**Kick-off: foot-end lift for the rental stretcher**

A firm that rents stretchers to hospitals wants ours for its fleet. Its units get overloaded, pumped carelessly, laid down in vans and repaired in plain workshops. We need a foot-pumped hydraulic lift jack for the foot end, working without mains or battery. Volume is 4,000 a year.

**Needs**
- Lift 255 kg (2.5 kN) by at least 250 mm, in 40 pedal strokes or fewer.
- Hold 5 kN unharmed; take a 300 N sideways push at the deck.
- Sink at most 5 mm a day under rated load.
- Lower at about 40 mm/s, for light and heavy patients alike.
- Survive pumping on at full height or against an overload.
- Release with 150 N or less at rated load; survive 300 N.
- Drip no oil on the floor; travel on its side; stand daily disinfectant.
- Come off whole without opening the hydraulics. Seals and valves must be replaceable.
- Weigh at most 5.5 kg filled.

**Fits** (heights from the frame rails' undersides)
- Two horizontal rails, 45 mm wide, 106 mm between centres. Four 1/4 inch clamp bolts on 184 x 25.4 mm.
- A cross-member at +132 mm, its face 45 mm from the lift axis, on either side depending on the frame. Two 3/8 inch bolts, 86 mm apart.
- Deck socket: 1:8 taper, 19.6 mm at its large end, 28 mm long, with an M8 screw. Closed, its tip end is at most at +420 mm. Nothing hangs below -110 mm.
- Pump linkage: 5/16 inch clevis pin at -15 mm, 42 mm beside the lift axis and 114 mm out from it. It drives 28 mm inward and back, with at most 1.0 kN in normal pumping and 1.3 kN ever.
- Release lever: at -15 mm, 42 mm to the other side, pushing inward from 45 mm out.

We have sheet metal, welding, painting, machining and assembly in house, and regular suppliers for castings, forgings, mouldings, extrusions, heat treatment, plating, springs and seals.

# The design

**Between the pedal and the patient**

The linkage fixes most of the hydraulics. I add 300 N to the 2.5 kN load for the ram's weight and drag, so the cylinder must push 2.8 kN. With 1.0 kN at the pump, the piston needs at least 2.8 times the plunger's area. Lifting 250 mm in 40 strokes of 28 mm allows at most 4.5 times. I choose a 25.4 mm bore and a 14.3 mm plunger, 507 to 161 mm², or 3.15 to 1. Each stroke lifts 28 / 3.15 = 8.9 mm, and the pump sees 2.8 / 3.15 = 0.89 kN. Working pressure is 2,800 / 507 = 5.5 MPa. The 5 kN holding load makes it 9.9 MPa.

I set the stroke at 280 mm, which displaces 142 cm³ of oil. A separate tank would need a hose, with joints that hard use can loosen. I put the reservoir round the cylinder instead: a 50.8 mm outer tube over a 33 mm pressure tube leaves about 270 cm³. It is closed, so the jack can lie down. Filling to 200 cm³ and closing at half stroke should keep the air between about 0.8 and 1.4 bar, an estimate to be tested.

**One block under the rails**

Pump, valves and both tubes meet in a base hung under the rails. A casting could take its outline, but would still need every bore and thread, and its pores could link passages at 99 bar. I use an extruded 6061-T6 profile, 203.2 x 50.8 mm, sawn to 76.2 mm and machined. Two channels, 46 mm wide and 8 mm deep, take the rails. The load pulls the base away from them, so the wings bend: 2.5 kN a side at 35 mm, on 11 mm of metal 76.2 mm wide, gives 57 MPa.

Drilled passages replace all hoses, and five expander plugs shut the cross drillings. The pump chamber fills from below and delivers from its crown, so trapped air leaves first. A gauze strainer guards the suction hole.

**A column that gets pushed**

The rod is C45 bar, 22.1 mm across, ground and hard chromed against wear and disinfectant. With 300 N at its tip and 330 mm out from the bush's centre, it sees 99 N m, or 93 MPa at the bush. A bronze bush in the collar and a PTFE guide strip on the piston carry this moment, 67 mm apart at full stroke. The strip takes 300 x 330 / 67 = 1.5 kN, about 6 MPa. A skirt on the piston buys 28.5 mm of that spacing. Without it the strip would carry about 2.6 kN.

The pressure tube is also the tie rod. It screws into the base, and the collar screws onto its top and clamps the outer tube. At 80 N m the clamp is about 80 / (0.2 x 0.033) = 12 kN, or 67 MPa on the outer tube's rim. The side push bends that rim by 48 MPa, so the joint stays shut at this clamp, but the usual 30% scatter of tightening by torque could leave only 47 MPa, so the tightening must be held closer than that. Lower down the moment grows, and a bent strip bracket welded to the outer tube ties it to the cross-member. Two opposite dowels in the base take notches in the tube, so the bracket fits either way round.

**Holding still, then sinking evenly**

Five millimetres a day is only 2.5 cm³ of oil. Seats cut in aluminium would dent under the balls, so inlet, outlet, release and relief each get a 5.5 mm ball on a hardened 42CrMo4 seat that screws in and can be replaced. All four share one plug.

For lowering, a fixed throttle is the simple choice. If it gave 40 mm/s at 2.5 kN, it would give 40 x √(0.5 / 2.5) = 18 mm/s at 500 N. I use a regulator: oil passes a 1.3 mm orifice in a sliding spool, and the pressure drop moves the spool over four ports against a spring. At 40 mm/s the orifice drops about 2.4 bar, whatever the load.

The release pin pushes its ball off the seat. Pressure on the 3.6 mm bore gives 56 N at rated load, the return spring 37 N, and I allow 20 N for the O-ring. A flange stops the pin on the base after 2 mm, before a stamped pedal can crush the ball against its plug.

**Careless pumping**

The relief ball opens at 72 bar, which limits the ram to 3.64 kN and the plunger to 1.15 kN. It sits before the outlet ball, so a leak there cannot lower the deck. At 280 mm the piston seal uncovers a 1.3 mm hole in the pressure tube. Surplus strokes spill through it, and so does air, so a workshop bleeds the jack by pumping on at full height. The mechanical stop is 3 mm further.

The plunger is hardened, ground and chromed C45, running in a steel sleeve that is zinc-nickel plated outside and masked in its bore, to keep the fit. The linkage drives it both ways, so it needs no return spring.

**Making and mending it**

At 4,000 a year, bar and tube turned on CNC lathes suit nearly all the round pieces; grinding is kept for running and sealing surfaces. The drip tray is moulded polypropylene: its shape follows the base and reaches under the plunger in one piece. Two cable ties hold it. Seals, bush, balls, copper rings and expander plugs are catalogue items.

The base is deburred, flushed and plugged first. Regulator, seats, balls, springs and valve plugs follow, then the release pin and the pump. Next come pressure tube, ram, outer tube and collar. The relief valve is set on a test stand and then plugged, the jack is filled upright, and the tray tied on last. Both ends of the pressure tube have medium-strength threadlocker, which lets go without heat. High strength at the foot would need about 250 °C, which softens the 6061-T6 base and can light the oil. Either end may let go first, and either frees the ram. If it is the foot, the collar must still be unscrewed, with the tube held at its flats, because the rod seal goes in from the tube's side.

**Check against the brief**

- Lift: met, 280 mm takes 280 / 8.9 = 31.5, so 32 strokes, against 250 mm in 40.
- Pump force: to be tested. The areas give 0.89 kN rated and 1.15 kN at relief; plunger seal friction comes on top. If it takes more than 0.11 kN at rated load, the plunger must be thinner.
- Holding 5 kN: to be tested. The pressure tube sees 55 MPa at its spanner flats and the wings 57 MPa. The weak spot is the fully lowered position: the load stands on the piston's 9 mm pad, above a gallery with only 2.25 mm of roof. The pad presses with 5,000 / 63.6 = 79 MPa; the roof's bending has to be worked out, and if it is too weak, the gallery must go deeper.
- Side push: to be tested. The rod and guides hold by the figures above; the collar's clamp, the rod's stud in the piston, the welded bracket and the outer tube's seat in the base are still open and must be worked out before release.
- Sinking 5 mm a day: to be tested. It depends on the finish of the seat edges and on clean oil.
- Lowering speed: to be tested. The regulator needs about 120 N beyond drag, so a nearly empty deck may sink more slowly.
- Pumping on and overload: spill hole and relief valve provided; to be tested.
- Release: about 113 N by calculation; O-ring drag and the 300 N stop load are to be tested.
- Room and fits: met. The closed tip is at +379 mm (limit +420) and the tray's floor at -91 mm (limit -110). Channels, bolt holes, taper and clevis eye are drawn to the brief's sizes, and the release pin ends 0.5 mm short of its lever.
- Mass: met by estimate, 4.6 kg plus about 0.2 kg of oil, against 5.5 kg.
- Drips and travel on its side: tray and closed reservoir provided; to be tested.
- Disinfectant: to be tested. Only blackened, the pump sleeve and the fill screw would rust under daily wiping, so the sleeve is zinc-nickel plated outside, at the price of masking its bore, and the screw is stainless steel. Before release the whole jack must be tested with the hospitals' disinfectants.
- Exchange and repair: exchange met, repair not yet. Frame bolts, deck screw and clevis pin free the whole jack. Seats and most seals come out with their plugs, gland, pump sleeve and collar, and the O-ring at the pressure tube's foot is reached by unscrewing the tube. But whether the tube's thin flats bear the loosening torque has to be tested before release, cold and with workshop spanners. If they don't, the tube needs a stronger grip, which the model doesn't have. Changing the relief seat also undoes that valve's setting, so plain workshops need a simple test stand to restore it, which is still to be designed.

design.py (build123d, millimetres) builds the pieces and their assembly, and ends with product, the parts list, where each made piece names the folder of its shop programs. Its other words: bodies: what moves as one, the first standing still; joins: how the copies of a body hold; joints: a tree, each at 0 in the pose drawn; stops: copies that meet at the end of a range; followers: pushed along until they touch; springs: their two ends; order: each copy with the way it comes from, and how far; show: about six seconds of the product at work; stands: false if it is held, hung or bolted down; mounted: what a wall, door or bench holds; part_of: the larger machine; in_place: wound, tied or threaded where it sits; yearly: how many are made in a year; spec: the ratings, loads, sizes and flows of such a product; drives: what moves each axis; tools: tool points with their payload. Part 1 of 2:

FILE: design.py
from functools import cache
from math import cos, pi, radians, sqrt, tan

from build123d import *


AXIS_Z = 45  # the cylinder's axis over the floor; x = 0 is the base's front face
STROKE, OVERRUN = 280, 3  # the bypass ends the stroke 3 mm before the piston's stop
PUMP_STROKE, PEDAL_STROKE = 30, 28  # the pedal stops before the plunger bottoms
RATED_LOAD, HOLDING_LOAD, RELIEF_FACTOR = 2500, 5000, 1.3  # newtons along the rod
RAM_DRAG = 300  # the ram's own weight and the friction of its seals and guides
SIDE_LOAD, RELEASE_LOAD = 300, 300  # a push on the deck, and the release pedal against the pin's stop
LEAD_IN, EDGE = 0.5, 0.3
REAM_STOCK, REAM_CLEAR = 0.2, 0.6
POINT = 1 / tan(radians(59))  # length of a 118 degree drill point for each mm of radius
FINE = 1.5  # pitch of the large fine threads
CORE = {6: 5, 8: 6.8, 12: 11, 14: 12.5, 22: 20.5, 33: 31.5}  # tap drills
TRAVEL = STROKE + OVERRUN

# Base: a length of aluminium profile whose two channels are bolted up against the stretcher's frame rails
BASE_W, BASE_H, BASE_T = 203.2, 76.2, 50.8
WING_T, BODY_W, PAD_W = 19, 114, 60
CHANNEL_W, CHANNEL_DEPTH, CHANNEL_R = 46, 8, 4
WING_R, BODY_R, PROFILE_R = 6, 3, 0.8
BOLT_HOLE, BOLT_Y, BOLT_Z = 7, 92, 12.7
BOLT_D, BOLT_L, BOLT_AF, BOLT_HEAD, BOLT_THREAD, BOLT_PITCH = 6.35, 82.55, 11.1, 4, 24, 1.27  # ASME B18.2.1, 1/4-20 UNC
BOLT_NECK_D, BOLT_NECK = 5.6, 2.5  # where the shank runs down to the rolled thread
BOLT_HOLES = [(j * BOLT_Y, k * BOLT_Z) for j in (-1, 1) for k in (1, -1)]

# Outer tube (the reservoir) and its bracket
TUBE_D, TUBE_END = 50.8, 304
TUBE_WALL = 1.65  # drawn tube 2 inch x 16 gauge
SEAT_D, SEAT_DEPTH, SEAT_PLAY, SEAT_CHAMFER = 50.6, 10, 0.1, 0.8
SEAT_GROOVE_D, SEAT_GROOVE_AT = 53.6, 2.2  # for O-ring 50.5 x 2
LARGE_CORD, LARGE_GROOVE, SMALL_CORD, SMALL_GROOVE = 2, 3, 1.5, 2  # O-ring cords and their grooves' widths
DOWEL_D, DOWEL_L, DOWEL_PROUD, DOWEL_R = 3, 8, 2.5, 23.4  # two dowels clock the bracket to the base, feet down or up
NOTCH_W, NOTCH_L, TUBE_NOSE_D, TUBE_NOSE, TUBE_RAMP = 3.1, 2.8, 49.5, 3, 1  # the notched end passes inside the O-ring
MOUTH_D, MOUTH_DEPTH, MOUTH_LEAD_D, MOUTH_LEAD = 47.8, 21, 48.5, 1.3  # the bored mouth leaves the collar 179 mm2 to bear on
STRAP_X, STRAP_W, STRAP_T, STRAP_BEND = 124, 25.4, 3, 3
FOOT_SPAN, FOOT_HOLE, FOOT_PITCH = 110, 11, 86  # for 3/8 inch bolts
BEAD_R, BEAD_LEG, BEAD_AT, BEAD_ARC, BEAD_RIPPLES = 5, 6, 33, 36, 7  # the welds: degrees over the horizontal, and along the tube

# Pressure tube, and its socket in the base
BARREL_D, BARREL_BORE, BARREL_THREAD = 33, 25.4, 14  # cylinder tube with an H9 bore of 1 inch as sold; M33 x 1.5
NOSE_D, NOSE_L, TOP_NOSE_L, NOSE_PLAY = 31, 12, 8.5, 0.06
BARREL_LEAD_D, BARREL_LEAD = 27, 2.2  # the piston seal's lead-in of 20 degrees, to ISO 7425-1
SOCKET_FLOOR, SOCKET_THREAD, SOCKET_CORE = 34, 13.5, 16
NOSE_GROOVE_D, NOSE_GROOVE_AT = 33.3, 4  # for O-ring 31 x 1.5, from the tube's end
BARREL_AF, BARREL_FLAT_X, BARREL_FLAT_L = 30, 245, 14  # spanner flats
VENT_D, VENT_X = 3, 273  # the room over the piston breathes into the reservoir
BYPASS_D, BYPASS_BORE, BYPASS_LAND = 1.3, 2.5, 1.5  # the piston's seal uncovers it at full stroke

# Collar
COLLAR_D, COLLAR_L, COLLAR_AF, FLAT_L, COLLAR_CHAMFER, COLLAR_TURN = TUBE_D, 28, 46, 11, 0.8, 12
WIRE_GROOVE_AT, WIRE_GROOVE_R, WIRE_GROOVE_D = 4.5, 1.5, 48.8
SPIGOT_L, SPIGOT_GROOVE_D, SPIGOT_GROOVE_AT = 20, 44.5, 12  # for O-ring 44.5 x 2
COLLAR_THREAD, COLLAR_CORE, STOP_AT, STOP_WALL = 11.5, 14, 19.5, 2.5  # the socket's floor stops the piston
BUSH_D, BUSH_L, BUSH_BORE, BUSH_PRESS = 25.4, 15.9, 22.25, 0.05  # sleeve bearing 7/8 x 1 x 5/8 inch
ROD_SEAL_D, ROD_SEAL_H, ROD_SEAL_GROOVE = 28.6, 4.8, 5.3  # U-cup 7/8 x 1 1/8 x 3/16 inch
WIPER_GROOVE, WIPER_LIP, ROD_WIPER_MOUTH, ROD_GAP = 2, 1.3, 26, 0.3
FILL_R, FILL_D, FILL_BALL = 19.5, 3, 4.5  # fill hole, shut by a ball under a set screw
FILL_THREAD, FILL_SCREW_L, FILL_TAP = 6, 8, 9.7
COLLAR_H = SPIGOT_L + COLLAR_L
COLLAR_X = TUBE_END - SPIGOT_L
BARREL_L = SOCKET_FLOOR + COLLAR_X + STOP_AT - 1  # 1 mm short, so that the collar seats on the outer tube
ROD_SEAL_AT = STOP_AT + STOP_WALL
ROD_WIPER_AT = COLLAR_H - WIPER_LIP - WIPER_GROOVE
BUSH_AT = ROD_WIPER_AT - BUSH_L
FILL_SEAT = FILL_SCREW_L + FILL_BALL / 2 + sqrt(FILL_BALL**2 - FILL_D**2) / 2
FILL_CORE = FILL_SEAT - (CORE[FILL_THREAD] - FILL_D) / 2 * POINT

# Rod and piston
ROD_D, ROD_PLAY, ROD_TIP = 22.2, 0.1, 371
CONE_D, CONE_L, CONE_TAPER, CONE_CHAMFER = 19.6, 28, 1 / 8, 0.7
NECK_D, NECK_W, ROD_RAMP = 18.6, 1.1, 1.5
DECK_THREAD, DECK_PITCH, DECK_TAP, DECK_CORE = 8, 1.25, 18, 23  # M8 for the deck's screw
STUD_D, STUD_L, STUD_RELIEF_D, STUD_RELIEF = 14, 17, 11.7, 3  # M14 x 1.5
PISTON_D, PISTON_FLOOR, PISTON_TAP, PISTON_CORE = 24.9, 26, 19.5, 22.5  # the stud's hole is blind
PISTON_PAD_D, PISTON_PAD = 9, 1  # a solid pad, which leaves seven eighths of the bottomed piston to the oil
GUIDE_D, GUIDE_W, GUIDE_AT, GUIDE_GAP = 22.4, 9.9, 2.5, 4  # for guide strip 9.7 x 1.5, whose gap passes oil and air
GUIDE_PLAY, PISTON_FOOT_D, PISTON_LIP = 0.1, 23.4, 1.2  # under its seal the piston leaves the oil room to reach the bypass
PISTON_SEAL_D, PISTON_SEAL_W, PISTON_SEAL_AT = 17.9, 3.2, 15.5  # groove to the section of ISO 7425-1
SPANNER_D, SPANNER_DEPTH, SPANNER_AT = 3, 2.5, 22  # holes for a pin spanner
PISTON_L = SOCKET_FLOOR + COLLAR_X + STOP_AT - TRAVEL  # its skirt keeps guide ring and bush 67 mm apart at full stroke
BYPASS_X = STROKE - SOCKET_FLOOR + PISTON_SEAL_AT + BYPASS_D / 2
ROD_X = PISTON_FLOOR - STUD_L - SOCKET_FLOOR
ROD_L = ROD_TIP - ROD_X

# Pump
PUMP_X, PUMP_Y = -23, -42
PLUNGER_D, PLUNGER_PLAY, PLUNGER_TOP = 14.3, 0.08, 122
EYE_TIP_D, EYE_TIP_L, EYE_RAMP, EYE_D, EYE_AT, EYE_CHAMFER = 12.7, 18, 2, 8, 8, 0.8  # for a 5/16 inch clevis pin
SLEEVE_AF, SLEEVE_HEX, SLEEVE_TURN, SLEEVE_DISH_D, SLEEVE_DISH = 24, 16.5, 15, 21, 1
SLEEVE_THREAD, SLEEVE_SHANK, SLEEVE_NOSE_D, SLEEVE_NOSE, SLEEVE_RELIEF_D, SLEEVE_RELIEF = 22, 28.5, 20, 3, 19.6, 2.5  # M22 x 1.5, engaged for one diameter
PUMP_SEAL_D, PUMP_SEAL_H, PUMP_SEAL_GROOVE, PUMP_SEAL_AT, PUMP_WIPER_MOUTH = 19, 3.2, 3.6, 32, 17  # U-cup 9/16 x 3/4 x 1/8 inch
SNAP_BORE, SNAP_WIRE, SNAP_GROOVE, SNAP_GAP, PLUNGER_HEEL = 13, 1, 1.1, 3, 3  # DIN 7993 A 14
SLEEVE_ROOM, SNAP_AT = 6, 0.6  # the chamber runs on into the sleeve, whose cone stops the ring and presses it into its groove
PUMP_PORT, PUMP_TAP, CHAMBER_D = 29.5, 27.2, 15.5
COPPER_RINGS = {12: (16, 1.5), 16: (20, 1.5)}  # DIN 7603 A, bore: outside and thickness
SPOT_FACE, SPOT_PLAY = 0.8, 0.5  # each ring is centred in a machined recess
SLEEVE_L = SLEEVE_SHANK + SLEEVE_HEX
SLEEVE_Z = BASE_H / 2 - PUMP_PORT + COPPER_RINGS[16][1]
PUMP_WIPER_AT = SLEEVE_L - SLEEVE_DISH - WIPER_LIP - WIPER_GROOVE
SNAP_Z = SLEEVE_Z + SLEEVE_ROOM - SNAP_AT
PLUNGER_Z = SNAP_Z - SNAP_WIRE / 2 + SNAP_GROOVE - PLUNGER_HEEL
PLUNGER_L = PLUNGER_TOP - PLUNGER_Z
CHAMBER_DEPTH = BASE_H / 2 - PLUNGER_Z + PUMP_STROKE

# Oil passages. In use +x is up: the chamber is fed from below and delivers from its crown, so air leaves it first
GALLERY_X, CROWN_X = -38.5, -17.5  # the plane of the cross drillings, and the outlet's way along the crown
PORT_D, WAY_D, SUCTION_D, GALLERY_STEP = 4.5, 4, 5, 44
INLET_Y, SUCTION_Y, SUCTION_DEPTH = -24, -21.7, 12
DESCENT_Z, DELIVERY_Z, LINK_Z = -25, -9.5, -22.5
DRAIN_Y, DRAIN_Z, RELIEF_DRAIN_Y, RELIEF_DRAIN_TILT, RELIEF_DRAIN_L = 15, 14, 20.5, 25, 30
STRAINER_D, STRAINER_L, EXPANDER_D, EXPANDER_L, PLUG_PRESS = 6, 5, 6, 6.5, 0.03

# Ball valves: inlet, outlet, release and relief have like cavities, plugs and screw-in seats
BALL_D, VALVE_LIFT, RELIEF_LIFT = 5.5, 1.5, 1.3
VALVE_THREAD, VALVE_PITCH, VALVE_TAP, VALVE_ROOM = 12, 1, 8.5, 14.5  # M12 x 1, and the depth of the seat's face
VALVE_PLUG_AF, VALVE_PLUG_SHANK, VALVE_STEM_D, PLUG_HEAD, PLUG_RELIEF = 17, 8.5, 4, 5, 1.5
INSERT_THREAD, INSERT_BODY, INSERT_L, INSERT_TAP, INSERT_CORE = 10, 4.5, 10.5, 5.3, 6.8  # the seat, M10 x 1
INSERT_NOSE_D, INSERT_PLAY, INSERT_GROOVE_D, INSERT_GROOVE_AT, INSERT_LEAD = 8, 0.1, 5.5, 7.5, 0.4  # for O-ring 5.5 x 1.5
INSERT_BORE, INSERT_EDGE, KEY_AF, KEY_PILOT, KEY_DEPTH = 3.6, 3, 6.35, 6.4, 2  # the 1/4 inch key's socket guides the ball, and its corners pass the oil
RELIEF_ROOM, RELIEF_TAP = 28, 20.5  # the thread runs on past the adjuster's whole range
ADJUSTER_AT, ADJUSTER_L, ADJUSTER_STEM_D, SLOT_W, SLOT_DEPTH = 17.2, 5, 3.5, 1.5, 1.8
BALL_IN_SEAT = INSERT_EDGE - sqrt(BALL_D**2 - INSERT_BORE**2) / 2
BALL_AT, RELIEF_BALL_AT = VALVE_ROOM + BALL_IN_SEAT, RELIEF_ROOM + BALL_IN_SEAT
VALVE_SPRING_AT = VALVE_PLUG_SHANK - COPPER_RINGS[12][1]
VALVE_STEM = BALL_AT - BALL_D / 2 - VALVE_LIFT - VALVE_SPRING_AT
ADJUSTER_STEM = RELIEF_BALL_AT - BALL_D / 2 - RELIEF_LIFT - ADJUSTER_AT

# Release pin in its brass gland, opposite the pump
RELEASE_Y, WELL_D, WELL_DEPTH = -PUMP_Y, 25.4, 5.2  # the well takes a 17 mm socket
LOWER_WELL = 3  # the release valve's plug is sunk, to stay over the tray
GLAND_AF, PIN_D, PIN_PLAY, PIN_TOP = 17, 6, 0.04, 44.5
GLAND_THREAD, GLAND_SHANK, GLAND_NOSE_D, GLAND_NOSE, GLAND_RELIEF, GLAND_TAP = 12, 11.5, 10, 2, 2, 10.5  # M12 x 1 like the valve plugs
GLAND_RELIEF_D = 10.6  # just under the thread's root, since the hollow brass neck carries the copper ring's clamping force
GLAND_GROOVE_D, GLAND_GROOVE_AT, GLAND_MOUTH_D = 8.5, 2, 6.6  # O-ring 6 x 1.5 wipes the pin at the mouth, so the whole fit runs in oil
PIN_FREE, PIN_FLANGE_D, PIN_FLANGE, PIN_TIP_D, PIN_TIP_L = 1, 9.8, 1.5, 2, 11
PIN_ROOM_D, PIN_ROOM_DEPTH, PIN_WAIST_D = 8.5, 45, 4  # the oil returns between the pin's waist and its spring
RELEASE_LIFT = 1  # the pin's flange stops it before the ball meets its plug
PIN_TRAVEL = PIN_FREE + RELEASE_LIFT
GLAND_Z = BASE_H / 2 - WELL_DEPTH - SPOT_FACE + COPPER_RINGS[12][1]
PIN_Z = LOWER_WELL + SPOT_FACE + BALL_AT + BALL_D / 2 + PIN_FREE - BASE_H / 2
PIN_L = PIN_TOP - PIN_Z
PIN_FLANGE_TOP = GLAND_Z - GLAND_SHANK - PIN_Z
PIN_STOP_DEPTH = BASE_H / 2 - GLAND_Z + GLAND_SHANK + PIN_FLANGE + PIN_TRAVEL

# Descent regulator, a cartridge: the drop across the spool's orifice pushes its skirt over four opposed ports in the steel plug.
# They open into a ring room round the plug, so the spool bears no side load
SPOOL_D, SPOOL_PLAY, SPOOL_L = 9, 0.03, 16
SPOOL_METERS, SPOOL_TRAVEL = 2.8, 4  # its stop lies 1 mm past the ports' far edge
SPOOL_NOSE_D, SPOOL_NOSE, SPOOL_BORE, SPOOL_CROWN, ORIFICE_D = 7.8, 1.5, 6.8, 2.5, 1.3
BALANCE_D, BALANCE_W, BALANCE_AT = 8.4, 0.6, (4, 7, 10)  # grooves that even the pressure round the land
REGULATOR_THREAD, REGULATOR_AF, REGULATOR_SHANK = 16, 22, 9  # M16 x 1
REGULATOR_TAP, REGULATOR_ROOM, REGULATOR_DRILL, REGULATOR_DEPTH = 9, 18, 13.5, 30  # its cavity
CAGE_D, CAGE_NECK_D, CAGE_NECK, CAGE_L, CAGE_GROOVE_D, CAGE_GROOVE_AT = 14, 12.6, 20, 30.5, 11.5, 23.5  # from the plug's head; O-ring 11.5 x 1.5
METER_D, METER_AT, METER_PORTS, SPRING_POCKET, UNDERCUT = 2.5, 15.5, 4, 4, 0.5
SPOOL_AT = REGULATOR_DEPTH + (REGULATOR_DRILL - SPOOL_NOSE_D) / 2 * POINT
SPOOL_STOP = SPOOL_AT - SPOOL_L - SPOOL_TRAVEL
CAGE_FLOOR = SPOOL_STOP + COPPER_RINGS[16][1]


def on_ball(outer, wire):
    """How far short of a ball's centre the end coil of a spring lies."""
    return sqrt(BALL_D**2 - (outer - 2 * wire) ** 2) / 2


# Springs: outside diameter, wire, active coils, free and fitted length
CHECK_COIL, RELIEF_COIL = (5, 0.3), (6.6, 1.2)  # the balls open at 0.2 and at 72 bar
CHECK_SPRING = (*CHECK_COIL, 10, 9, BALL_AT - on_ball(*CHECK_COIL) - VALVE_SPRING_AT)
RELIEF_SPRING = (*RELIEF_COIL, 4, 12.1, RELIEF_BALL_AT - on_ball(*RELIEF_COIL) - ADJUSTER_AT)
REGULATOR_SPRING = (6.4, 0.7, 9, 29.5, SPOOL_AT - SPOOL_CROWN - SPOOL_STOP + SPRING_POCKET)  # it meters at 2.5 bar
PIN_SPRING = (8.2, 1, 12, 43, PIN_ROOM_DEPTH - PIN_STOP_DEPTH + PIN_TRAVEL)  # 35 N against 10 to 20 N of the O-ring's drag

# Drip tray; its widths and heights are those at its floor
TRAY_FLOOR, TRAY_RIM, HOOD_RIM, TRAY_WALL, TRAY_DRAFT = -99, -47.5, -34.5, 2, 2.5
TRAY_W, TRAY_H, BAND_W, BAND_Z, HUMP_Z = 195, 72, 140, 41.5, 47
GUTTER_W, GUTTER_TOP, GUTTER_BACK, GUTTER_LEAN, GUTTER_NOTCH_R = 44, 130, -52, 3, 21
FAR_HUMP = (-3, 52)
LIP_Y, LIP_Z = (-12, 70), 42.5  # the lower wall steps out under the plugs of the base's underside
TRAY_CORNER_R, TRAY_EDGE_R, TRAY_STEP_R, GUTTER_ROOT_R = 5, 3.5, 1.8, 5
TAB_Y, TAB_W, TAB_END, TAB_FLARE = 85, 20, -11.5, -25
TAB_SLOT, TAB_SLOT_W, TAB_DRAFT = (-38.5, -16), 9, 0.6
HOOD_W = 2 * TAB_Y - TAB_W + 2
RIM_NOTCH_W = BODY_W + 1  # where the tray's rim butts on the base

# Cable ties
TIE_Y, TIE_W, TIE_T, TIE_BOW, TIE_FRONT = 83, 3.6, 1.1, -35.5, 2
TIE_HEAD, TIE_HEAD_AT, TIE_TAIL = (6, 6.5, 6), (3.5, 41.5), 1.2

UP = (Align.CENTER, Align.CENTER, Align.MIN)
DOWN = (Align.CENTER, Align.CENTER, Align.MAX)


# Mouths of the base's ports; each one's z points out of the base
def front(y, z, depth=0):
    return Location((-depth, y, z), (0, 90, 0))


def rear(y, z):
    return Location((-BASE_T, y, z), (0, -90, 0))


def top(y):
    return Location((PUMP_X, y, BASE_H / 2))


def bottom(x, y):
    return Location((x, y, -BASE_H / 2), (180, 0, 0))


def far_side(z):
    return Location((GALLERY_X, BODY_W / 2, z), (-90, 0, 0))


def sunk(port, depth):
    return port * Pos(0, 0, -depth)


def inward(port, depth):
    return sunk(port, depth) * Rot(180, 0, 0)


CYLINDER = front(0, 0)
DOWELS = [front(0, side * DOWEL_R, SEAT_DEPTH) for side in (-1, 1)]
SUCTION = front(SUCTION_Y, 0, SEAT_DEPTH)
DRAIN = front(DRAIN_Y, DRAIN_Z, SEAT_DEPTH)
RELIEF_DRAIN = front(RELIEF_DRAIN_Y, 0, SEAT_DEPTH) * Rot(RELIEF_DRAIN_TILT, 0, 0)
DELIVERY = front(0, DELIVERY_Z, SOCKET_FLOOR)
PUMP, RELEASE, RELEASE_BELOW = top(PUMP_Y), top(RELEASE_Y), bottom(PUMP_X, RELEASE_Y)
CROWN = Pos(CROWN_X - PUMP_X, 0, 0) * sunk(PUMP, CHAMBER_DEPTH)

# The plugs' ports begin on the floors of their spot faces
GLAND = sunk(RELEASE, WELL_DEPTH + SPOT_FACE)
INLET, OUTLET = sunk(rear(INLET_Y, 0), SPOT_FACE), sunk(rear(PUMP_Y, DESCENT_Z), SPOT_FACE)
RELEASE_VALVE = sunk(RELEASE_BELOW, LOWER_WELL + SPOT_FACE)
RELIEF, REGULATOR = sunk(far_side(0), SPOT_FACE), sunk(far_side(DESCENT_Z), SPOT_FACE)
CHECK_VALVES = [INLET, OUTLET, RELEASE_VALVE]
INSERTS = [*[sunk(port, VALVE_ROOM) for port in CHECK_VALVES], sunk(RELIEF, RELIEF_ROOM)]
NOSE_WAYS = [  # from under a seat: mouth and depth
    (INLET, VALVE_ROOM + INSERT_L + WAY_D),  # to the suction port
    (OUTLET, BASE_T + CROWN_X - SPOT_FACE),  # to the chamber's crown
    (RELEASE_VALVE, VALVE_ROOM + INSERT_L + WAY_D),  # to the release pin's room
]
GALLERIES = [  # from the relief valve to the pump, and from the regulator to the outlet valve, each in two steps: start, diameter and depth
    step for floor in (sunk(RELIEF, RELIEF_ROOM + INSERT_L), sunk(REGULATOR, REGULATOR_DEPTH))
    for step in ((floor, PORT_D, GALLERY_STEP), (sunk(floor, GALLERY_STEP), WAY_D, floor.position.Y - GALLERY_STEP - PUMP_Y))
]
FEED, LINK, RETURN_CROSS, RETURN, RISER = CROSS_HOLES = [  # mouth, diameter and depth; each is shut by an expander plug
    (rear(PUMP_Y, 0), PORT_D, BASE_T + PUMP_X - CHAMBER_D / 4),  # pump's gallery to the chamber
    (front(RELEASE_Y, LINK_Z, CHANNEL_DEPTH), WAY_D, -GALLERY_X - CHANNEL_DEPTH - REGULATOR_THREAD / 4),  # regulator to release ball
    (rear(RELEASE_Y, DRAIN_Z), WAY_D, BASE_T + PUMP_X),  # release pin's room to the return
    (far_side(DRAIN_Z), PORT_D, BODY_W / 2 - DRAIN_Y),  # return to the drain
    (bottom(GALLERY_X, 0), PORT_D, BASE_H / 2 + DELIVERY_Z),  # outlet's gallery to the cylinder's floor
]


class Turned(BasePartObject):
    """A solid of revolution about z, from the (diameter, z) corners of its section."""

    def __init__(self, *corners, mode=Mode.ADD):
        outline = Wire.make_polygon([(d / 2, 0, z) for d, z in corners])
        super().__init__(Solid.revolve(Face(outline), 360, Axis.Z), mode=mode)


def drill(d, depth, flat=False):
    """A hole down z, with a drill's point under its full depth."""
    Turned((0, 0), (d, 0), (d, -depth), (0, -depth - (0 if flat else d / 2 * POINT)), mode=Mode.SUBTRACT)


def countersink(d, size=LEAD_IN, at=0):
    Turned((0, at), (d + 2 * size, at), (d, at - size), (0, at - size), mode=Mode.SUBTRACT)


def groove(d0, d1, z, width):
    Turned((d0, z), (d1, z), (d1, z + width), (d0, z + width), mode=Mode.SUBTRACT)


def rims(part, *where):
    """The circular edges at these (diameter, z)."""
    circles = part.edges().filter_by(GeomType.CIRCLE)
    return [e for e in circles for d, z in where if abs(2 * e.radius - d) < 1e-4 and abs(e.arc_center.Z - z) < 1e-4]


def corners_of(af):
    return af / cos(radians(30))


def hexagon(af, z, height):
    """A hexagon head whose upper corners are turned off at 30 degrees."""
    with BuildSketch(Plane.XY.offset(z)) as flats:
        RegularPolygon(af / 2, 6, major_radius=False)
    with BuildPart() as head:
        extrude(flats.sketch, amount=height)
        Turned((af - 1, z + height), (af + 7, z + height), (af + 7, z + height - 4 * tan(radians(30))), mode=Mode.SUBTRACT)
    return head.part


def base_profile():
    lip = PAD_W / 2 + CHANNEL_W
    half = [
        (0, PAD_W / 2, PROFILE_R), (-CHANNEL_DEPTH, PAD_W / 2, CHANNEL_R), (-CHANNEL_DEPTH, lip, CHANNEL_R), (0, lip, PROFILE_R),
        (0, BASE_W / 2, PROFILE_R), (-WING_T, BASE_W / 2, PROFILE_R), (-WING_T, BODY_W / 2, WING_R), (-BASE_T, BODY_W / 2, BODY_R),
    ]
    corners = half + [(x, -y, r) for x, y, r in reversed(half)]
    with BuildSketch() as profile:
        Polygon(*[(x, y) for x, y, r in corners], align=None)
        for x, y, r in corners:
            fillet(profile.vertices().sort_by_distance((x, y, 0))[0], r)
    return profile.sketch


def press_seat(d, depth):
    """A reamed blind hole, with the drilled hole under it."""
    drill(d, depth, flat=True)
    drill(d - REAM_STOCK, depth + REAM_CLEAR)
    countersink(d, EDGE)


def ledge_seat(d, depth):
    """A reamed hole with a flat floor, for a part that bottoms in it."""
    drill(d, depth - REAM_CLEAR, flat=True)
    drill(d - REAM_STOCK, depth, flat=True)


def plug_port(thread, tap):
    """The spot face over a port, and its thread."""
    groove(0, COPPER_RINGS[thread][0] + SPOT_PLAY, 0, SPOT_FACE)
    drill(thread, tap, flat=True)
    countersink(thread, EDGE)


def valve_cavity(tap, room):
    """The plug's thread, the ball's room, and under it the seat's thread and sealing bore."""
    plug_port(VALVE_THREAD, tap)
    drill(VALVE_THREAD - VALVE_PITCH, room - LEAD_IN)
    drill(INSERT_THREAD, room + INSERT_TAP, flat=True)
    drill(INSERT_THREAD - VALVE_PITCH, room + INSERT_CORE, flat=True)
    countersink(INSERT_NOSE_D, INSERT_LEAD, -room - INSERT_CORE)
    ledge_seat(INSERT_NOSE_D, room + INSERT_L)


def make_base():
    with BuildPart() as base:
        extrude(base_profile(), amount=BASE_H / 2, both=True)
        with Locations(*[front(y, z) for y, z in BOLT_HOLES]):
            drill(BOLT_HOLE, WING_T + 1)
            countersink(BOLT_HOLE, EDGE)
        with Locations(*[inward(front(y, z), WING_T) for y, z in BOLT_HOLES]):
            countersink(BOLT_HOLE, EDGE)

        # Seat of the outer tube and socket of the pressure tube
        with Locations(CYLINDER):
            drill(SEAT_D, SEAT_DEPTH, flat=True)
            countersink(SEAT_D, SEAT_CHAMFER)
            groove(0, SEAT_GROOVE_D, -SEAT_GROOVE_AT - LARGE_GROOVE, LARGE_GROOVE)
            drill(BARREL_D, SEAT_DEPTH + SOCKET_THREAD, flat=True)
            countersink(BARREL_D, EDGE, -SEAT_DEPTH)
            drill(CORE[BARREL_D], SEAT_DEPTH + SOCKET_CORE, flat=True)
            drill(NOSE_D, SOCKET_FLOOR, flat=True)
            countersink(NOSE_D, (CORE[BARREL_D] - NOSE_D) / 2, -SEAT_DEPTH - SOCKET_CORE)
            groove(0, NOSE_GROOVE_D, NOSE_GROOVE_AT - SOCKET_FLOOR, SMALL_GROOVE)
        with Locations(*DOWELS):
            press_seat(DOWEL_D, DOWEL_L - DOWEL_PROUD)
        with Locations(SUCTION):
            press_seat(STRAINER_D, STRAINER_L)
            drill(SUCTION_D, SUCTION_DEPTH)
        with Locations(DRAIN):
            drill(PORT_D, -GALLERY_X - SEAT_DEPTH)
        with Locations(sunk(RELIEF_DRAIN, -WAY_D / 2)):
            drill(WAY_D, RELIEF_DRAIN_L + WAY_D / 2)
        with Locations(DELIVERY):
            drill(PORT_D, -GALLERY_X - SOCKET_FLOOR)

        # Pump port and chamber
        with Locations(PUMP):
            drill(SLEEVE_THREAD, PUMP_TAP, flat=True)
            countersink(SLEEVE_THREAD, EDGE)
            drill(CORE[SLEEVE_THREAD], PUMP_PORT, flat=True)
            drill(CHAMBER_D, CHAMBER_DEPTH, flat=True)
        with Locations(CROWN):
            drill(WAY_D, CROWN.position.Z - DESCENT_Z)

        # Wells, thread and spring room of the release pin
        for mouth, depth in ((RELEASE, WELL_DEPTH), (RELEASE_BELOW, LOWER_WELL)):
            with Locations(mouth):
                drill(WELL_D, depth, flat=True)
                countersink(WELL_D, EDGE)
        with Locations(GLAND):
            plug_port(GLAND_THREAD, GLAND_TAP)
        with Locations(RELEASE):
            drill(CORE[GLAND_THREAD], PIN_STOP_DEPTH, flat=True)
            drill(PIN_ROOM_D, PIN_ROOM_DEPTH, flat=True)

        # Valves and regulator
        with Locations(*CHECK_VALVES):
            valve_cavity(VALVE_TAP, VALVE_ROOM)
        with Locations(RELIEF):
            valve_cavity(RELIEF_TAP, RELIEF_ROOM)
        with Locations(REGULATOR):
            plug_port(REGULATOR_THREAD, REGULATOR_TAP)
            drill(REGULATOR_THREAD - VALVE_PITCH, REGULATOR_ROOM, flat=True)
            countersink(CAGE_D, INSERT_LEAD, -REGULATOR_ROOM)
            drill(CAGE_D, REGULATOR_DEPTH - REAM_CLEAR, flat=True)
            drill(REGULATOR_DRILL, REGULATOR_DEPTH)

        # Galleries and cross holes
        for mouth, depth in NOSE_WAYS:
            with Locations(mouth):
                drill(WAY_D, depth)
        for start, d, depth in GALLERIES:
            with Locations(start):
                drill(d, depth)
        for mouth, d, depth in CROSS_HOLES:
            with Locations(mouth):
                ledge_seat(EXPANDER_D, EXPANDER_L)
                countersink(EXPANDER_D, EDGE)
                drill(d, depth)
    return base.part


def make_outer_tube():
    length, land, bore = SEAT_DEPTH + TUBE_END, SEAT_D - SEAT_PLAY, TUBE_D - 2 * TUBE_WALL
    with BuildPart() as tube:
        Turned(
            (bore, 0), (TUBE_NOSE_D, 0), (TUBE_NOSE_D, TUBE_NOSE), (land, TUBE_NOSE + TUBE_RAMP), (land, SEAT_DEPTH), (TUBE_D, SEAT_DEPTH),
            (TUBE_D, length), (MOUTH_LEAD_D, length), (MOUTH_D, length - MOUTH_LEAD), (MOUTH_D, length - MOUTH_DEPTH), (bore, length - MOUTH_DEPTH),
        )
        Box(TUBE_D, NOTCH_W, NOTCH_L, align=UP, mode=Mode.SUBTRACT)
    return tube.part


def make_bracket():
    outside = TUBE_D / 2 + STRAP_T
    with BuildPart() as bracket:
        with BuildSketch(Plane.YZ) as strap:
            Circle(outside)
            Rectangle(2 * outside, AXIS_Z, align=(Align.CENTER, Align.MAX))
            with Locations((0, -AXIS_Z)):
                Rectangle(FOOT_SPAN, STRAP_T, align=(Align.CENTER, Align.MIN))
            Circle(TUBE_D / 2, mode=Mode.SUBTRACT)
            Rectangle(TUBE_D, AXIS_Z, align=(Align.CENTER, Align.MAX), mode=Mode.SUBTRACT)
            for side in (-1, 1):
                fillet(strap.vertices().sort_by_distance((side * outside, STRAP_T - AXIS_Z, 0))[0], STRAP_BEND)
                fillet(strap.vertices().sort_by_distance((side * TUBE_D / 2, -AXIS_Z, 0))[0], STRAP_BEND + STRAP_T)
        extrude(amount=STRAP_W / 2, both=True)
        with Locations(*[(0, side * FOOT_PITCH / 2, STRAP_T - AXIS_Z) for side in (-1, 1)]):
            drill(FOOT_HOLE, STRAP_T)
    return bracket.part


def barrel_wall(x):
    """A place on the pressure tube's outside, between its flats."""
    return Location((BARREL_D / 2, 0, SOCKET_FLOOR + x), (0, 90, 0))


def make_pressure_tube():
    nose, wall = NOSE_D - NOSE_PLAY, (BARREL_D - BARREL_BORE) / 2
    cone = (BARREL_D - nose) / 2
    with BuildPart() as tube:
        Turned(
            (BARREL_BORE, 0), (nose, 0), (nose, NOSE_L), (BARREL_D, NOSE_L + cone),
            (BARREL_D, BARREL_L - TOP_NOSE_L - cone), (nose, BARREL_L - TOP_NOSE_L), (nose, BARREL_L),
            (BARREL_LEAD_D, BARREL_L), (BARREL_BORE, BARREL_L - BARREL_LEAD),
        )
        chamfer(rims(tube, (nose, 0), (nose, BARREL_L)), LEAD_IN)
        chamfer(rims(tube, (BARREL_BORE, 0)), EDGE)
        with Locations(*[(0, side * (BARREL_AF + wall) / 2, SOCKET_FLOOR + BARREL_FLAT_X) for side in (-1, 1)]):
            Box(BARREL_D, wall, BARREL_FLAT_L, mode=Mode.SUBTRACT)
        with Locations(barrel_wall(VENT_X)):
            drill(VENT_D, wall + 1)
        with Locations(barrel_wall(BYPASS_X)):
            drill(BYPASS_BORE, wall - BYPASS_LAND)
            drill(BYPASS_D, wall + 1)
    return tube.part


def make_collar():
    spigot = MOUTH_D - SEAT_PLAY
    with BuildPart() as collar:
        Turned((0, 0), (spigot, 0), (spigot, SPIGOT_L), (COLLAR_D, SPIGOT_L), (COLLAR_D, COLLAR_H), (0, COLLAR_H))
        chamfer(rims(collar, (spigot, 0), (COLLAR_D, COLLAR_H)), COLLAR_CHAMFER)
        groove(SPIGOT_GROOVE_D, COLLAR_D, SPIGOT_GROOVE_AT, LARGE_GROOVE)
        with Locations((0, 0, SPIGOT_L + WIRE_GROOVE_AT)):
            Torus(WIRE_GROOVE_D / 2 + WIRE_GROOVE_R, WIRE_GROOVE_R, mode=Mode.SUBTRACT)

        # Socket of the pressure tube, then the seats of rod seal, bush and wiper
        with Locations(Rot(180, 0, 0)):
            drill(BARREL_D, COLLAR_THREAD, flat=True)
            countersink(BARREL_D, EDGE)
            drill(CORE[BARREL_D], COLLAR_CORE, flat=True)
            drill(NOSE_D, STOP_AT, flat=True)
            countersink(NOSE_D, (CORE[BARREL_D] - NOSE_D) / 2, -COLLAR_CORE)
            drill(ROD_D + ROD_GAP, COLLAR_H, flat=True)
        groove(0, ROD_SEAL_D, ROD_SEAL_AT, ROD_SEAL_GROOVE)
        groove(0, BUSH_D, BUSH_AT, BUSH_L)
        countersink(BUSH_D, EDGE, ROD_WIPER_AT)
        groove(0, ROD_SEAL_D, ROD_WIPER_AT, WIPER_GROOVE)
        groove(0, ROD_WIPER_MOUTH, COLLAR_H - WIPER_LIP, WIPER_LIP)

        # Spanner flats and fill hole
        with Locations(*[(side * (COLLAR_AF + FLAT_L) / 2, 0, COLLAR_H) for side in (-1, 1)]):
            Box(FLAT_L, COLLAR_D, FLAT_L, align=DOWN, mode=Mode.SUBTRACT)
        with Locations((0, FILL_R, COLLAR_H)):
            drill(FILL_THREAD, FILL_TAP, flat=True)
            countersink(FILL_THREAD, EDGE)
            drill(CORE[FILL_THREAD], FILL_CORE)
            drill(FILL_D, COLLAR_H)
    return collar.part


def make_rod():
    d, tip, cone = ROD_D - ROD_PLAY, CONE_D - CONE_L * CONE_TAPER, ROD_L - CONE_L
    with BuildPart() as rod:
        Turned(
            (0, 0), (STUD_D, 0), (STUD_D, STUD_L), (d, STUD_L), (d, cone - NECK_W - ROD_RAMP),
            (CONE_D, cone - NECK_W), (CONE_D, cone), (tip, ROD_L), (0, ROD_L),
        )
        chamfer(rims(rod, (tip, ROD_L)), CONE_CHAMFER)
        chamfer(rims(rod, (STUD_D, 0)), FINE * 0.8)
        chamfer(rims(rod, (d, STUD_L)), LEAD_IN)
        groove(NECK_D, ROD_D, cone - NECK_W, NECK_W)
        groove(STUD_RELIEF_D, STUD_D, STUD_L - STUD_RELIEF, STUD_RELIEF)
        with Locations((0, 0, ROD_L)):
            drill(DECK_THREAD, DECK_TAP, flat=True)
            countersink(DECK_THREAD, EDGE)
            drill(CORE[DECK_THREAD], DECK_CORE)
    return rod.part


def make_piston():
    with BuildPart() as piston:
        Turned(
            (0, 0), (PISTON_PAD_D, 0), (PISTON_PAD_D, PISTON_PAD), (PISTON_FOOT_D, PISTON_PAD), (PISTON_FOOT_D, PISTON_SEAL_AT - PISTON_LIP),
            (PISTON_D, PISTON_SEAL_AT - PISTON_LIP), (PISTON_D, PISTON_L), (ROD_D, PISTON_L), (ROD_D, PISTON_FLOOR), (0, PISTON_FLOOR),
        )
        chamfer(rims(piston, (PISTON_FOOT_D, PISTON_PAD)), LEAD_IN)
        chamfer(rims(piston, (PISTON_D, PISTON_SEAL_AT - PISTON_LIP), (PISTON_D, PISTON_L), (ROD_D, PISTON_L)), EDGE)
        groove(GUIDE_D, BARREL_BORE, GUIDE_AT, GUIDE_W)
        groove(PISTON_SEAL_D, BARREL_BORE, PISTON_SEAL_AT, PISTON_SEAL_W)
        with Locations((0, 0, PISTON_FLOOR)):
            drill(STUD_D, PISTON_TAP, flat=True)
            drill(CORE[STUD_D], PISTON_CORE, flat=True)
        with PolarLocations(PISTON_D / 2, 2):
            with Locations(Location((0, 0, SPANNER_AT), (0, 90, 0))):
                drill(SPANNER_D, SPANNER_DEPTH)
    return piston.part


def make_pump_sleeve():
    with BuildPart() as sleeve:
        Turned(
            (0, 0), (SLEEVE_NOSE_D, 0), (SLEEVE_NOSE_D, SLEEVE_NOSE), (SLEEVE_THREAD, SLEEVE_NOSE + (SLEEVE_THREAD - SLEEVE_NOSE_D) / 2),
            (SLEEVE_THREAD, SLEEVE_SHANK), (0, SLEEVE_SHANK),
        )
        groove(SLEEVE_RELIEF_D, SLEEVE_THREAD, SLEEVE_SHANK - SLEEVE_RELIEF, SLEEVE_RELIEF)
        add(hexagon(SLEEVE_AF, SLEEVE_SHANK, SLEEVE_HEX))
        Hole(PLUNGER_D / 2)
        chamfer(rims(sleeve, (SLEEVE_NOSE_D, 0)), EDGE)
        Turned((0, 0), (CHAMBER_D, 0), (CHAMBER_D, SLEEVE_ROOM - (CHAMBER_D - PLUNGER_D) / 2), (PLUNGER_D, SLEEVE_ROOM), (0, SLEEVE_ROOM), mode=Mode.SUBTRACT)
        groove(0, PUMP_SEAL_D, PUMP_SEAL_AT, PUMP_SEAL_GROOVE)
        groove(0, PUMP_SEAL_D, PUMP_WIPER_AT, WIPER_GROOVE)
        groove(0, PUMP_WIPER_MOUTH, PUMP_WIPER_AT + WIPER_GROOVE, WIPER_LIP)
        groove(0, SLEEVE_DISH_D, SLEEVE_L - SLEEVE_DISH, SLEEVE_DISH)
    return sleeve.part


def make_plunger():
    d, step = PLUNGER_D - PLUNGER_PLAY, PLUNGER_L - EYE_TIP_L
    with BuildPart() as plunger:
        Turned((0, 0), (d, 0), (d, step - EYE_RAMP), (EYE_TIP_D, step), (EYE_TIP_D, PLUNGER_L), (0, PLUNGER_L))
        chamfer(rims(plunger, (EYE_TIP_D, PLUNGER_L)), EYE_CHAMFER)
        chamfer(rims(plunger, (d, 0)), LEAD_IN)
        groove(SNAP_BORE, PLUNGER_D, PLUNGER_HEEL - SNAP_GROOVE, SNAP_GROOVE)
        with Locations(Location((0, 0, PLUNGER_L - EYE_AT), (90, 0, 0))):
            Hole(EYE_D / 2, PLUNGER_D)
    return plunger.part


def make_valve_seat():
    """z = 0 is the face with the key's socket."""
    nose = INSERT_NOSE_D - INSERT_PLAY
    with BuildPart() as seat:
        Turned((0, 0), (INSERT_THREAD, 0), (INSERT_THREAD, -INSERT_BODY), (nose, -INSERT_BODY), (nose, -INSERT_L), (0, -INSERT_L))
        chamfer(rims(seat, (INSERT_THREAD, 0), (INSERT_THREAD, -INSERT_BODY)), 0.7 * VALVE_PITCH)
        chamfer(rims(seat, (nose, -INSERT_L)), REAM_CLEAR)
        groove(INSERT_GROOVE_D, INSERT_NOSE_D, -INSERT_GROOVE_AT - SMALL_GROOVE, SMALL_GROOVE)
        drill(INSERT_BORE, INSERT_L)
        drill(KEY_PILOT, INSERT_EDGE - (KEY_PILOT - INSERT_BORE) / 2 * POINT)
        with BuildSketch():
            RegularPolygon(KEY_AF / 2, 6, major_radius=False)
        extrude(amount=-KEY_DEPTH, mode=Mode.SUBTRACT)
    return seat.part


def make_valve_plug():
    """Its stem guides a spring and limits the ball's lift; z = 0 under its head."""
    shank, tip = -VALVE_PLUG_SHANK, -VALVE_PLUG_SHANK - VALVE_STEM
    with BuildPart() as plug:
        Turned((0, 0), (VALVE_THREAD, 0), (VALVE_THREAD, shank), (VALVE_STEM_D, shank), (VALVE_STEM_D, tip), (0, tip))
        chamfer(rims(plug, (VALVE_THREAD, shank)), 0.7 * VALVE_PITCH)
        chamfer(rims(plug, (VALVE_STEM_D, tip)), EDGE)
        groove(VALVE_THREAD - 1.6 * VALVE_PITCH, VALVE_THREAD, -PLUG_RELIEF, PLUG_RELIEF)
        add(hexagon(VALVE_PLUG_AF, 0, PLUG_HEAD))
    return plug.part


def make_regulator_plug():
    """The cage in which the spool runs; z = 0 under its head."""
    nose = CAGE_D - INSERT_PLAY
    with BuildPart() as plug:
        Turned((0, 0), (REGULATOR_THREAD, 0), (REGULATOR_THREAD, -REGULATOR_SHANK), (nose, -REGULATOR_SHANK), (nose, -CAGE_L), (0, -CAGE_L))
        chamfer(rims(plug, (REGULATOR_THREAD, -REGULATOR_SHANK)), 0.7 * VALVE_PITCH)
        chamfer(rims(plug, (nose, -CAGE_L)), LEAD_IN)
        groove(REGULATOR_THREAD - 1.6 * VALVE_PITCH, REGULATOR_THREAD, -PLUG_RELIEF, PLUG_RELIEF)
        groove(CAGE_NECK_D, CAGE_D, -CAGE_NECK, CAGE_NECK - REGULATOR_SHANK)
        groove(CAGE_GROOVE_D, CAGE_D, -CAGE_GROOVE_AT - SMALL_GROOVE, SMALL_GROOVE)
        add(hexagon(REGULATOR_AF, 0, PLUG_HEAD))
        with Locations(Location((0, 0, -CAGE_L), (180, 0, 0))):
            drill(SPOOL_D, CAGE_L - CAGE_FLOOR, flat=True)
            countersink(SPOOL_D, EDGE)
            drill(SPOOL_BORE, CAGE_L - CAGE_FLOOR + SPRING_POCKET, flat=True)
        groove(0, SPOOL_D + 2 * EDGE, -CAGE_FLOOR - UNDERCUT, UNDERCUT)
        with PolarLocations(CAGE_D / 2, METER_PORTS):
            with Locations(Location((0, 0, -METER_AT), (0, 90, 0))):
                drill(METER_D, CAGE_D / 4)
    return plug.part


def make_relief_adjuster():
    with BuildPart() as screw:
        Turned((0, -ADJUSTER_STEM), (ADJUSTER_STEM_D, -ADJUSTER_STEM), (ADJUSTER_STEM_D, 0), (VALVE_THREAD, 0), (VALVE_THREAD, ADJUSTER_L), (0, ADJUSTER_L))
        chamfer(rims(screw, (VALVE_THREAD, 0), (VALVE_THREAD, ADJUSTER_L)), 0.7 * VALVE_PITCH)
        chamfer(rims(screw, (ADJUSTER_STEM_D, -ADJUSTER_STEM)), EDGE)
        with Locations((0, 0, ADJUSTER_L)):
            Box(VALVE_THREAD + 1, SLOT_W, SLOT_DEPTH, align=DOWN, mode=Mode.SUBTRACT)
    return screw.part


def make_regulator_spool():
    d = SPOOL_D - SPOOL_PLAY
    with BuildPart() as spool:
        Turned(
            (ORIFICE_D, 0), (SPOOL_NOSE_D, 0), (SPOOL_NOSE_D, SPOOL_NOSE), (d, SPOOL_NOSE),
            (d, SPOOL_L), (SPOOL_BORE, SPOOL_L), (SPOOL_BORE, SPOOL_CROWN), (ORIFICE_D, SPOOL_CROWN),
        )
        chamfer(rims(spool, (d, SPOOL_NOSE), (SPOOL_BORE, SPOOL_L)), EDGE)  # the skirt's outer edge meters, and stays sharp
        for z in BALANCE_AT:
            groove(BALANCE_D, SPOOL_D, z, BALANCE_W)
    return spool.part


def make_release_gland():
    nose = GLAND_NOSE - GLAND_SHANK
    with BuildPart() as gland:
        Turned(
            (0, 0), (GLAND_THREAD, 0), (GLAND_THREAD, nose + (GLAND_THREAD - GLAND_NOSE_D) / 2),
            (GLAND_NOSE_D, nose), (GLAND_NOSE_D, -GLAND_SHANK), (0, -GLAND_SHANK),
        )
        groove(GLAND_RELIEF_D, GLAND_THREAD, -GLAND_RELIEF, GLAND_RELIEF)
        add(hexagon(GLAND_AF, 0, PLUG_HEAD))
        Hole(PIN_D / 2)
        chamfer(rims(gland, (PIN_D, -GLAND_SHANK)), LEAD_IN)
        groove(0, GLAND_GROOVE_D, GLAND_GROOVE_AT, SMALL_GROOVE)
        groove(0, GLAND_MOUTH_D, GLAND_GROOVE_AT, PLUG_HEAD)
    return gland.part


def make_release_pin():
    d, flange = PIN_D - PIN_PLAY, PIN_FLANGE_TOP - PIN_FLANGE
    with BuildPart() as pin:
        Turned(
            (0, 0), (PIN_TIP_D, 0), (PIN_TIP_D, PIN_TIP_L), (PIN_WAIST_D, PIN_TIP_L + (PIN_WAIST_D - PIN_TIP_D) / 2), (PIN_WAIST_D, flange),
            (PIN_FLANGE_D, flange), (PIN_FLANGE_D, PIN_FLANGE_TOP), (d, PIN_FLANGE_TOP), (d, PIN_L), (0, PIN_L),
        )
        chamfer(rims(pin, (d, PIN_L)), LEAD_IN)
    return pin.part


def coil(outer, wire, coils, free, fitted):
    with BuildPart() as spring:
        Turned((outer - 2 * wire, 0), (outer, 0), (outer, fitted), (outer - 2 * wire, fitted))
    return spring.part


def make_check_spring():
    return coil(*CHECK_SPRING)


def make_relief_spring():
    return coil(*RELIEF_SPRING)


def make_regulator_spring():
    return coil(*REGULATOR_SPRING)


def make_pin_spring():
    return coil(*PIN_SPRING)


def spread(x):
    """How far the draft has opened the tray at x."""
    return (x - TRAY_FLOOR) * tan(radians(TRAY_DRAFT))


def creases(part, convex):
    """The tray form's sharp outside or inside edges, but for those of its open end."""
    found = []
    for edge in part.edges():
        middle = edge.position_at(0.5)
        faces = [f for f in part.faces() if any(edge.is_same(e) for e in f.edges())]
        if len(faces) == 2 and middle.X < HOOD_RIM - 1e-3:
            a, b = (f.normal_at(middle) for f in faces)
            if a.dot(b) < 0.9 and part.is_inside(middle + (a - b) * 0.1) != convex:
                found.append(edge)
    return found


@cache
def tray_form(inset):
    """The tray as a solid, or the room inside it: a pan with a lip, a raised band, two humps, and the gutter under the plunger."""
    near, far, wall = PUMP_Y - GUTTER_W / 2, PUMP_Y + GUTTER_W / 2, inset / cos(radians(TRAY_DRAFT))
    steps = [
        (TRAY_W / 2, BAND_W / 2, TRAY_H / 2), (BAND_W / 2, FAR_HUMP[1], BAND_Z), (FAR_HUMP[1], FAR_HUMP[0], HUMP_Z), (FAR_HUMP[0], far, BAND_Z),
        (far, near, GUTTER_TOP), (near, -BAND_W / 2, BAND_Z), (-BAND_W / 2, -TRAY_W / 2, TRAY_H / 2),
    ]
    lower = [(-TRAY_W / 2, LIP_Y[0], -TRAY_H / 2), (*LIP_Y, -LIP_Z), (LIP_Y[1], TRAY_W / 2, -TRAY_H / 2)]
    floor = Plane.YZ.offset(TRAY_FLOOR)
    root = (GUTTER_BACK + inset, HUMP_Z - wall + spread(GUTTER_BACK + inset))
    with BuildPart() as form:
        with BuildSketch(floor):
            Polygon(*[(y, z) for *ys, z in lower + steps for y in ys], align=None)
            if inset:
                offset(amount=-wall, kind=Kind.INTERSECTION)
        extrude(amount=HOOD_RIM - TRAY_FLOOR)
        draft(form.faces().filter_by(Axis.X, reverse=True), floor, -TRAY_DRAFT)
        if inset:
            split(bisect_by=floor.offset(inset))
        with BuildSketch(Plane.XZ.offset(-PUMP_Y)):
            lean = GUTTER_TOP * tan(radians(GUTTER_LEAN))
            Polygon((TRAY_FLOOR, HUMP_Z - wall), root, (root[0] + lean, root[1] + GUTTER_TOP), (TRAY_FLOOR, root[1] + GUTTER_TOP), align=None)
        extrude(amount=GUTTER_W / 2 + 5, both=True, mode=Mode.SUBTRACT)
        fillet(form.edges().sort_by_distance((root[0], PUMP_Y, root[1]))[0], GUTTER_ROOT_R + inset)
        fillet(creases(form.part, False), TRAY_STEP_R + inset)
        fillet([e for e in creases(form.part, True) if abs(e.center().Y) > TRAY_W / 2 - 3 and abs(e.center().Z) > 1], TRAY_CORNER_R - inset)
        fillet(creases(form.part, True), TRAY_EDGE_R - inset)
    return form.part

def tab_flare(outside):
    """The arc on which a tab flares out; its inside bears on the wing's rear edge."""
    along = Vector(1, tan(radians(TRAY_DRAFT))).normalized()
    normal = Vector(-along.Y, along.X)
    start = Vector(TAB_FLARE, TRAY_H / 2 + spread(TAB_FLARE) - TRAY_WALL / along.X)
    chord = Vector(-WING_T, BASE_H / 2) - start
    radius = chord.length**2 / (2 * chord.dot(normal))
    centre, radius = start + normal * radius, radius - TRAY_WALL * outside
    height = lambda x: centre.Y - sqrt(radius**2 - (x - centre.X) ** 2)
    first = centre - normal * radius
    return [(first.X, first.Y), *[(x, height(x)) for x in (TAB_SLOT[1], TAB_END)]]


def tab_section():
    outer, inner = tab_flare(True), tab_flare(False)
    root = TRAY_H / 2 + spread(TRAY_RIM)
    with BuildSketch(Plane.XZ) as section:
        with BuildLine():
            Polyline(outer[0], (TRAY_RIM, root), (TRAY_RIM, root - TRAY_WALL / cos(radians(TRAY_DRAFT))), inner[0])
            ThreePointArc(*inner)
            Line(inner[-1], outer[-1])
            ThreePointArc(*outer)
        make_face()
        mirror(about=Plane.XZ)
    return section.sketch


def tab_plan(x0, x1, width, angle):
    """The tabs or their slots from above; each side opens by the angle."""
    far = width / 2 + (x1 - x0) * tan(radians(angle))
    with BuildSketch() as plan:
        with Locations((0, -TAB_Y), (0, TAB_Y)):
            Polygon((x0, -width / 2), (x1, -far), (x1, far), (x0, width / 2), align=None)
    return plan.sketch


def make_drip_tray():
    with BuildPart() as tray:
        add(tray_form(0))
        add(tray_form(TRAY_WALL), mode=Mode.SUBTRACT)

        # Only the hood reaches past the pan's rim
        with BuildSketch(Plane.YZ.offset(TRAY_RIM)):
            Rectangle(2 * TRAY_W, 2 * TRAY_H)
            Rectangle(HOOD_W, TRAY_H, align=(Align.CENTER, Align.MIN), mode=Mode.SUBTRACT)
        extrude(amount=BASE_T, mode=Mode.SUBTRACT)
        with BuildSketch(Plane.XY):
            Polygon((-BASE_T, -RIM_NOTCH_W / 2), (0, -BASE_W / 2), (0, BASE_W / 2), (-BASE_T, RIM_NOTCH_W / 2), align=None)
        extrude(amount=-TRAY_H, mode=Mode.SUBTRACT)
        with Locations((PUMP_X, PUMP_Y, GUTTER_TOP - 2 * TRAY_WALL)):
            Cylinder(GUTTER_NOTCH_R, TRAY_H, align=UP, mode=Mode.SUBTRACT)

        # Four slotted tabs for the ties
        with BuildPart():
            extrude(tab_section(), amount=TRAY_W / 2, both=True)
            extrude(tab_plan(TRAY_RIM, TAB_END + 1, TAB_W, -TAB_DRAFT), amount=TRAY_H, both=True, mode=Mode.INTERSECT)
        extrude(tab_plan(*TAB_SLOT, TAB_SLOT_W, TAB_DRAFT), amount=TRAY_H, both=True, mode=Mode.SUBTRACT)
    return tray.part


# Bought parts
def make_weld_bead():
    """Filler metal as it is laid in the corner of strap and tube; z is the tube's axis, z = 0 the strap's edge."""
    sunk_by = BEAD_R - STRAP_T + 0.1
    with BuildPart() as bead:
        with Locations((0, 0, BEAD_LEG - sqrt(BEAD_R**2 - sunk_by**2))):
            with PolarLocations(TUBE_D / 2 - sunk_by, BEAD_RIPPLES, -BEAD_ARC / 2, BEAD_ARC, endpoint=True):
                Sphere(BEAD_R, rotation=(0, 90, 0))
        Cylinder(TUBE_D / 2, STRAP_W, mode=Mode.SUBTRACT)
        split(bisect_by=Plane.XY)
    return bead.part


def make_cable_tie():
    a, b = (Vector(*p) for p in tab_flare(True)[1:])
    along = (b - a).normalized()
    over = Vector(-along.Y, along.X) * (TIE_T / 2)
    slot, tip = a - along * 11 + over, b + along + over
    crest, x, z = tip + along * 2, *TIE_HEAD_AT
    path = [
        (x + TIE_HEAD[0] / 2 + TIE_TAIL, z - 1), (crest.X, crest.Y), (slot.X, slot.Y), (TIE_BOW, 0), (slot.X, -slot.Y), (tip.X, -tip.Y),
        (TIE_FRONT, -BASE_H / 2 - 2), (TIE_FRONT, 0), (TIE_FRONT - 0.5, z - 2),
    ]
    with BuildPart() as tie:
        with BuildSketch(Plane.XZ):
            with BuildLine():
                FilletPolyline(*path, radius=[3, 10, 90, 10, 1.5, 3, 100])
                offset(amount=TIE_T / 2)
            make_face()
        extrude(amount=TIE_W / 2, both=True)
        with BuildPart(Plane.XY.offset(TIE_HEAD_AT[1])) as head:
            with Locations((TIE_HEAD_AT[0], 0)):
                Box(*TIE_HEAD)
            fillet(head.edges(), 1)
    return tie.part


def make_mounting_bolt():
    with BuildPart() as bolt:
        Cylinder(BOLT_D / 2, BOLT_L, align=DOWN)
        chamfer(rims(bolt, (BOLT_D, -BOLT_L)), 0.6)
        with Locations((0, 0, BOLT_THREAD - BOLT_L)):
            Turned((BOLT_D, 0), (BOLT_D, BOLT_NECK), (BOLT_NECK_D, BOLT_PITCH / 2), mode=Mode.SUBTRACT)
        add(hexagon(BOLT_AF, 0, BOLT_HEAD))
    return bolt.part


def make_rod_bush():
    outside = BUSH_D + BUSH_PRESS
    with BuildPart() as bush:
        Turned((BUSH_BORE, 0), (outside, 0), (outside, BUSH_L), (BUSH_BORE, BUSH_L))
        chamfer(rims(bush, (BUSH_BORE, 0), (outside, 0), (BUSH_BORE, BUSH_L), (outside, BUSH_L)), EDGE)
    return bush.part


def make_dowel():
    with BuildPart() as dowel:
        Cylinder(DOWEL_D / 2, DOWEL_L, align=UP)
        chamfer(dowel.edges().filter_by(GeomType.CIRCLE), EDGE)
    return dowel.part


def copper_ring(bore):
    outside, thickness = COPPER_RINGS[bore]
    with BuildPart() as ring:
        Turned((bore + 0.2, 0), (outside, 0), (outside, thickness), (bore + 0.2, thickness))
    return ring.part


def make_expander_plug():
    d = EXPANDER_D + PLUG_PRESS
    with BuildPart() as plug:
        Turned(
            (0, -EXPANDER_L), (EXPANDER_D - REAM_STOCK, -EXPANDER_L), (EXPANDER_D - REAM_STOCK, REAM_CLEAR - EXPANDER_L), (d, 1 - EXPANDER_L),
            (d, 0), (d - 1.6, 0), (d - 1.6, -2.4), (0, -2.4),
        )
        with Locations((0, 0, -2.6)):
            Sphere(2.3)
    return plug.part


def make_strainer():
    d = STRAINER_D + PLUG_PRESS
    with BuildPart() as strainer:
        Turned((d - 1.6, -STRAINER_L), (d, -STRAINER_L), (d, 0), (d - 1.6, 0))
        chamfer(rims(strainer, (d, -STRAINER_L)), EDGE)
    return strainer.part


def u_cup(bore, outside, height):
    """Lips toward z = 0."""
    lip = (outside - bore) / 3.2
    with BuildPart() as seal:
        Turned(
            (bore, height), (bore, height / 2), (bore - lip / 2, 0), (bore + lip / 2, 0), ((bore + outside) / 2, height / 2),
            (outside - lip / 2, 0), (outside + lip / 2, 0), (outside, height / 2), (outside, height),
        )
    return seal.part


def wiper(bore, outside, mouth):
    with BuildPart() as ring:
        Turned(
            (bore + 0.6, 0), (outside, 0), (outside, WIPER_GROOVE), (mouth - 0.2, WIPER_GROOVE),
            (bore + 0.8, WIPER_GROOVE + WIPER_LIP), (bore - 0.5, WIPER_GROOVE + WIPER_LIP), (bore + 0.6, WIPER_GROOVE),
        )
    return ring.part


def make_piston_seal():
    squeezed, width = BARREL_BORE + 0.8, PISTON_SEAL_W - 2 * GUIDE_PLAY
    waist = (PISTON_SEAL_D + squeezed) / 2
    with BuildPart() as seal:
        Turned(
            (PISTON_SEAL_D, width / 3), (PISTON_SEAL_D, 2 * width / 3), (waist, width), (PISTON_D, width),
            (squeezed, 2 * width / 3), (squeezed, width / 3), (PISTON_D, 0), (waist, 0),
        )
    return seal.part


def make_guide_ring():
    outside, width = BARREL_BORE - GUIDE_PLAY, GUIDE_W - 2 * GUIDE_PLAY
    with BuildPart() as ring:
        Turned((GUIDE_D, 0), (outside, 0), (outside, width), (GUIDE_D, width))
        with Locations((outside / 2, 0, 0)):
            Box(outside, GUIDE_GAP, width, align=UP, mode=Mode.SUBTRACT)
    return ring.part


def make_snap_ring():
    with BuildPart() as ring:
        Torus((SNAP_BORE + SNAP_WIRE) / 2, SNAP_WIRE / 2)
        with Locations((0, SNAP_BORE / 2, 0)):
            Box(SNAP_GAP, SNAP_BORE, 2 * SNAP_WIRE, mode=Mode.SUBTRACT)
    return ring.part


def o_ring(bore, cord):
    with BuildPart() as ring:
        Torus((bore + cord) / 2, cord / 2)
    return ring.part


def ball(d):
    with BuildPart() as sphere:
        Sphere(d / 2)
    return sphere.part
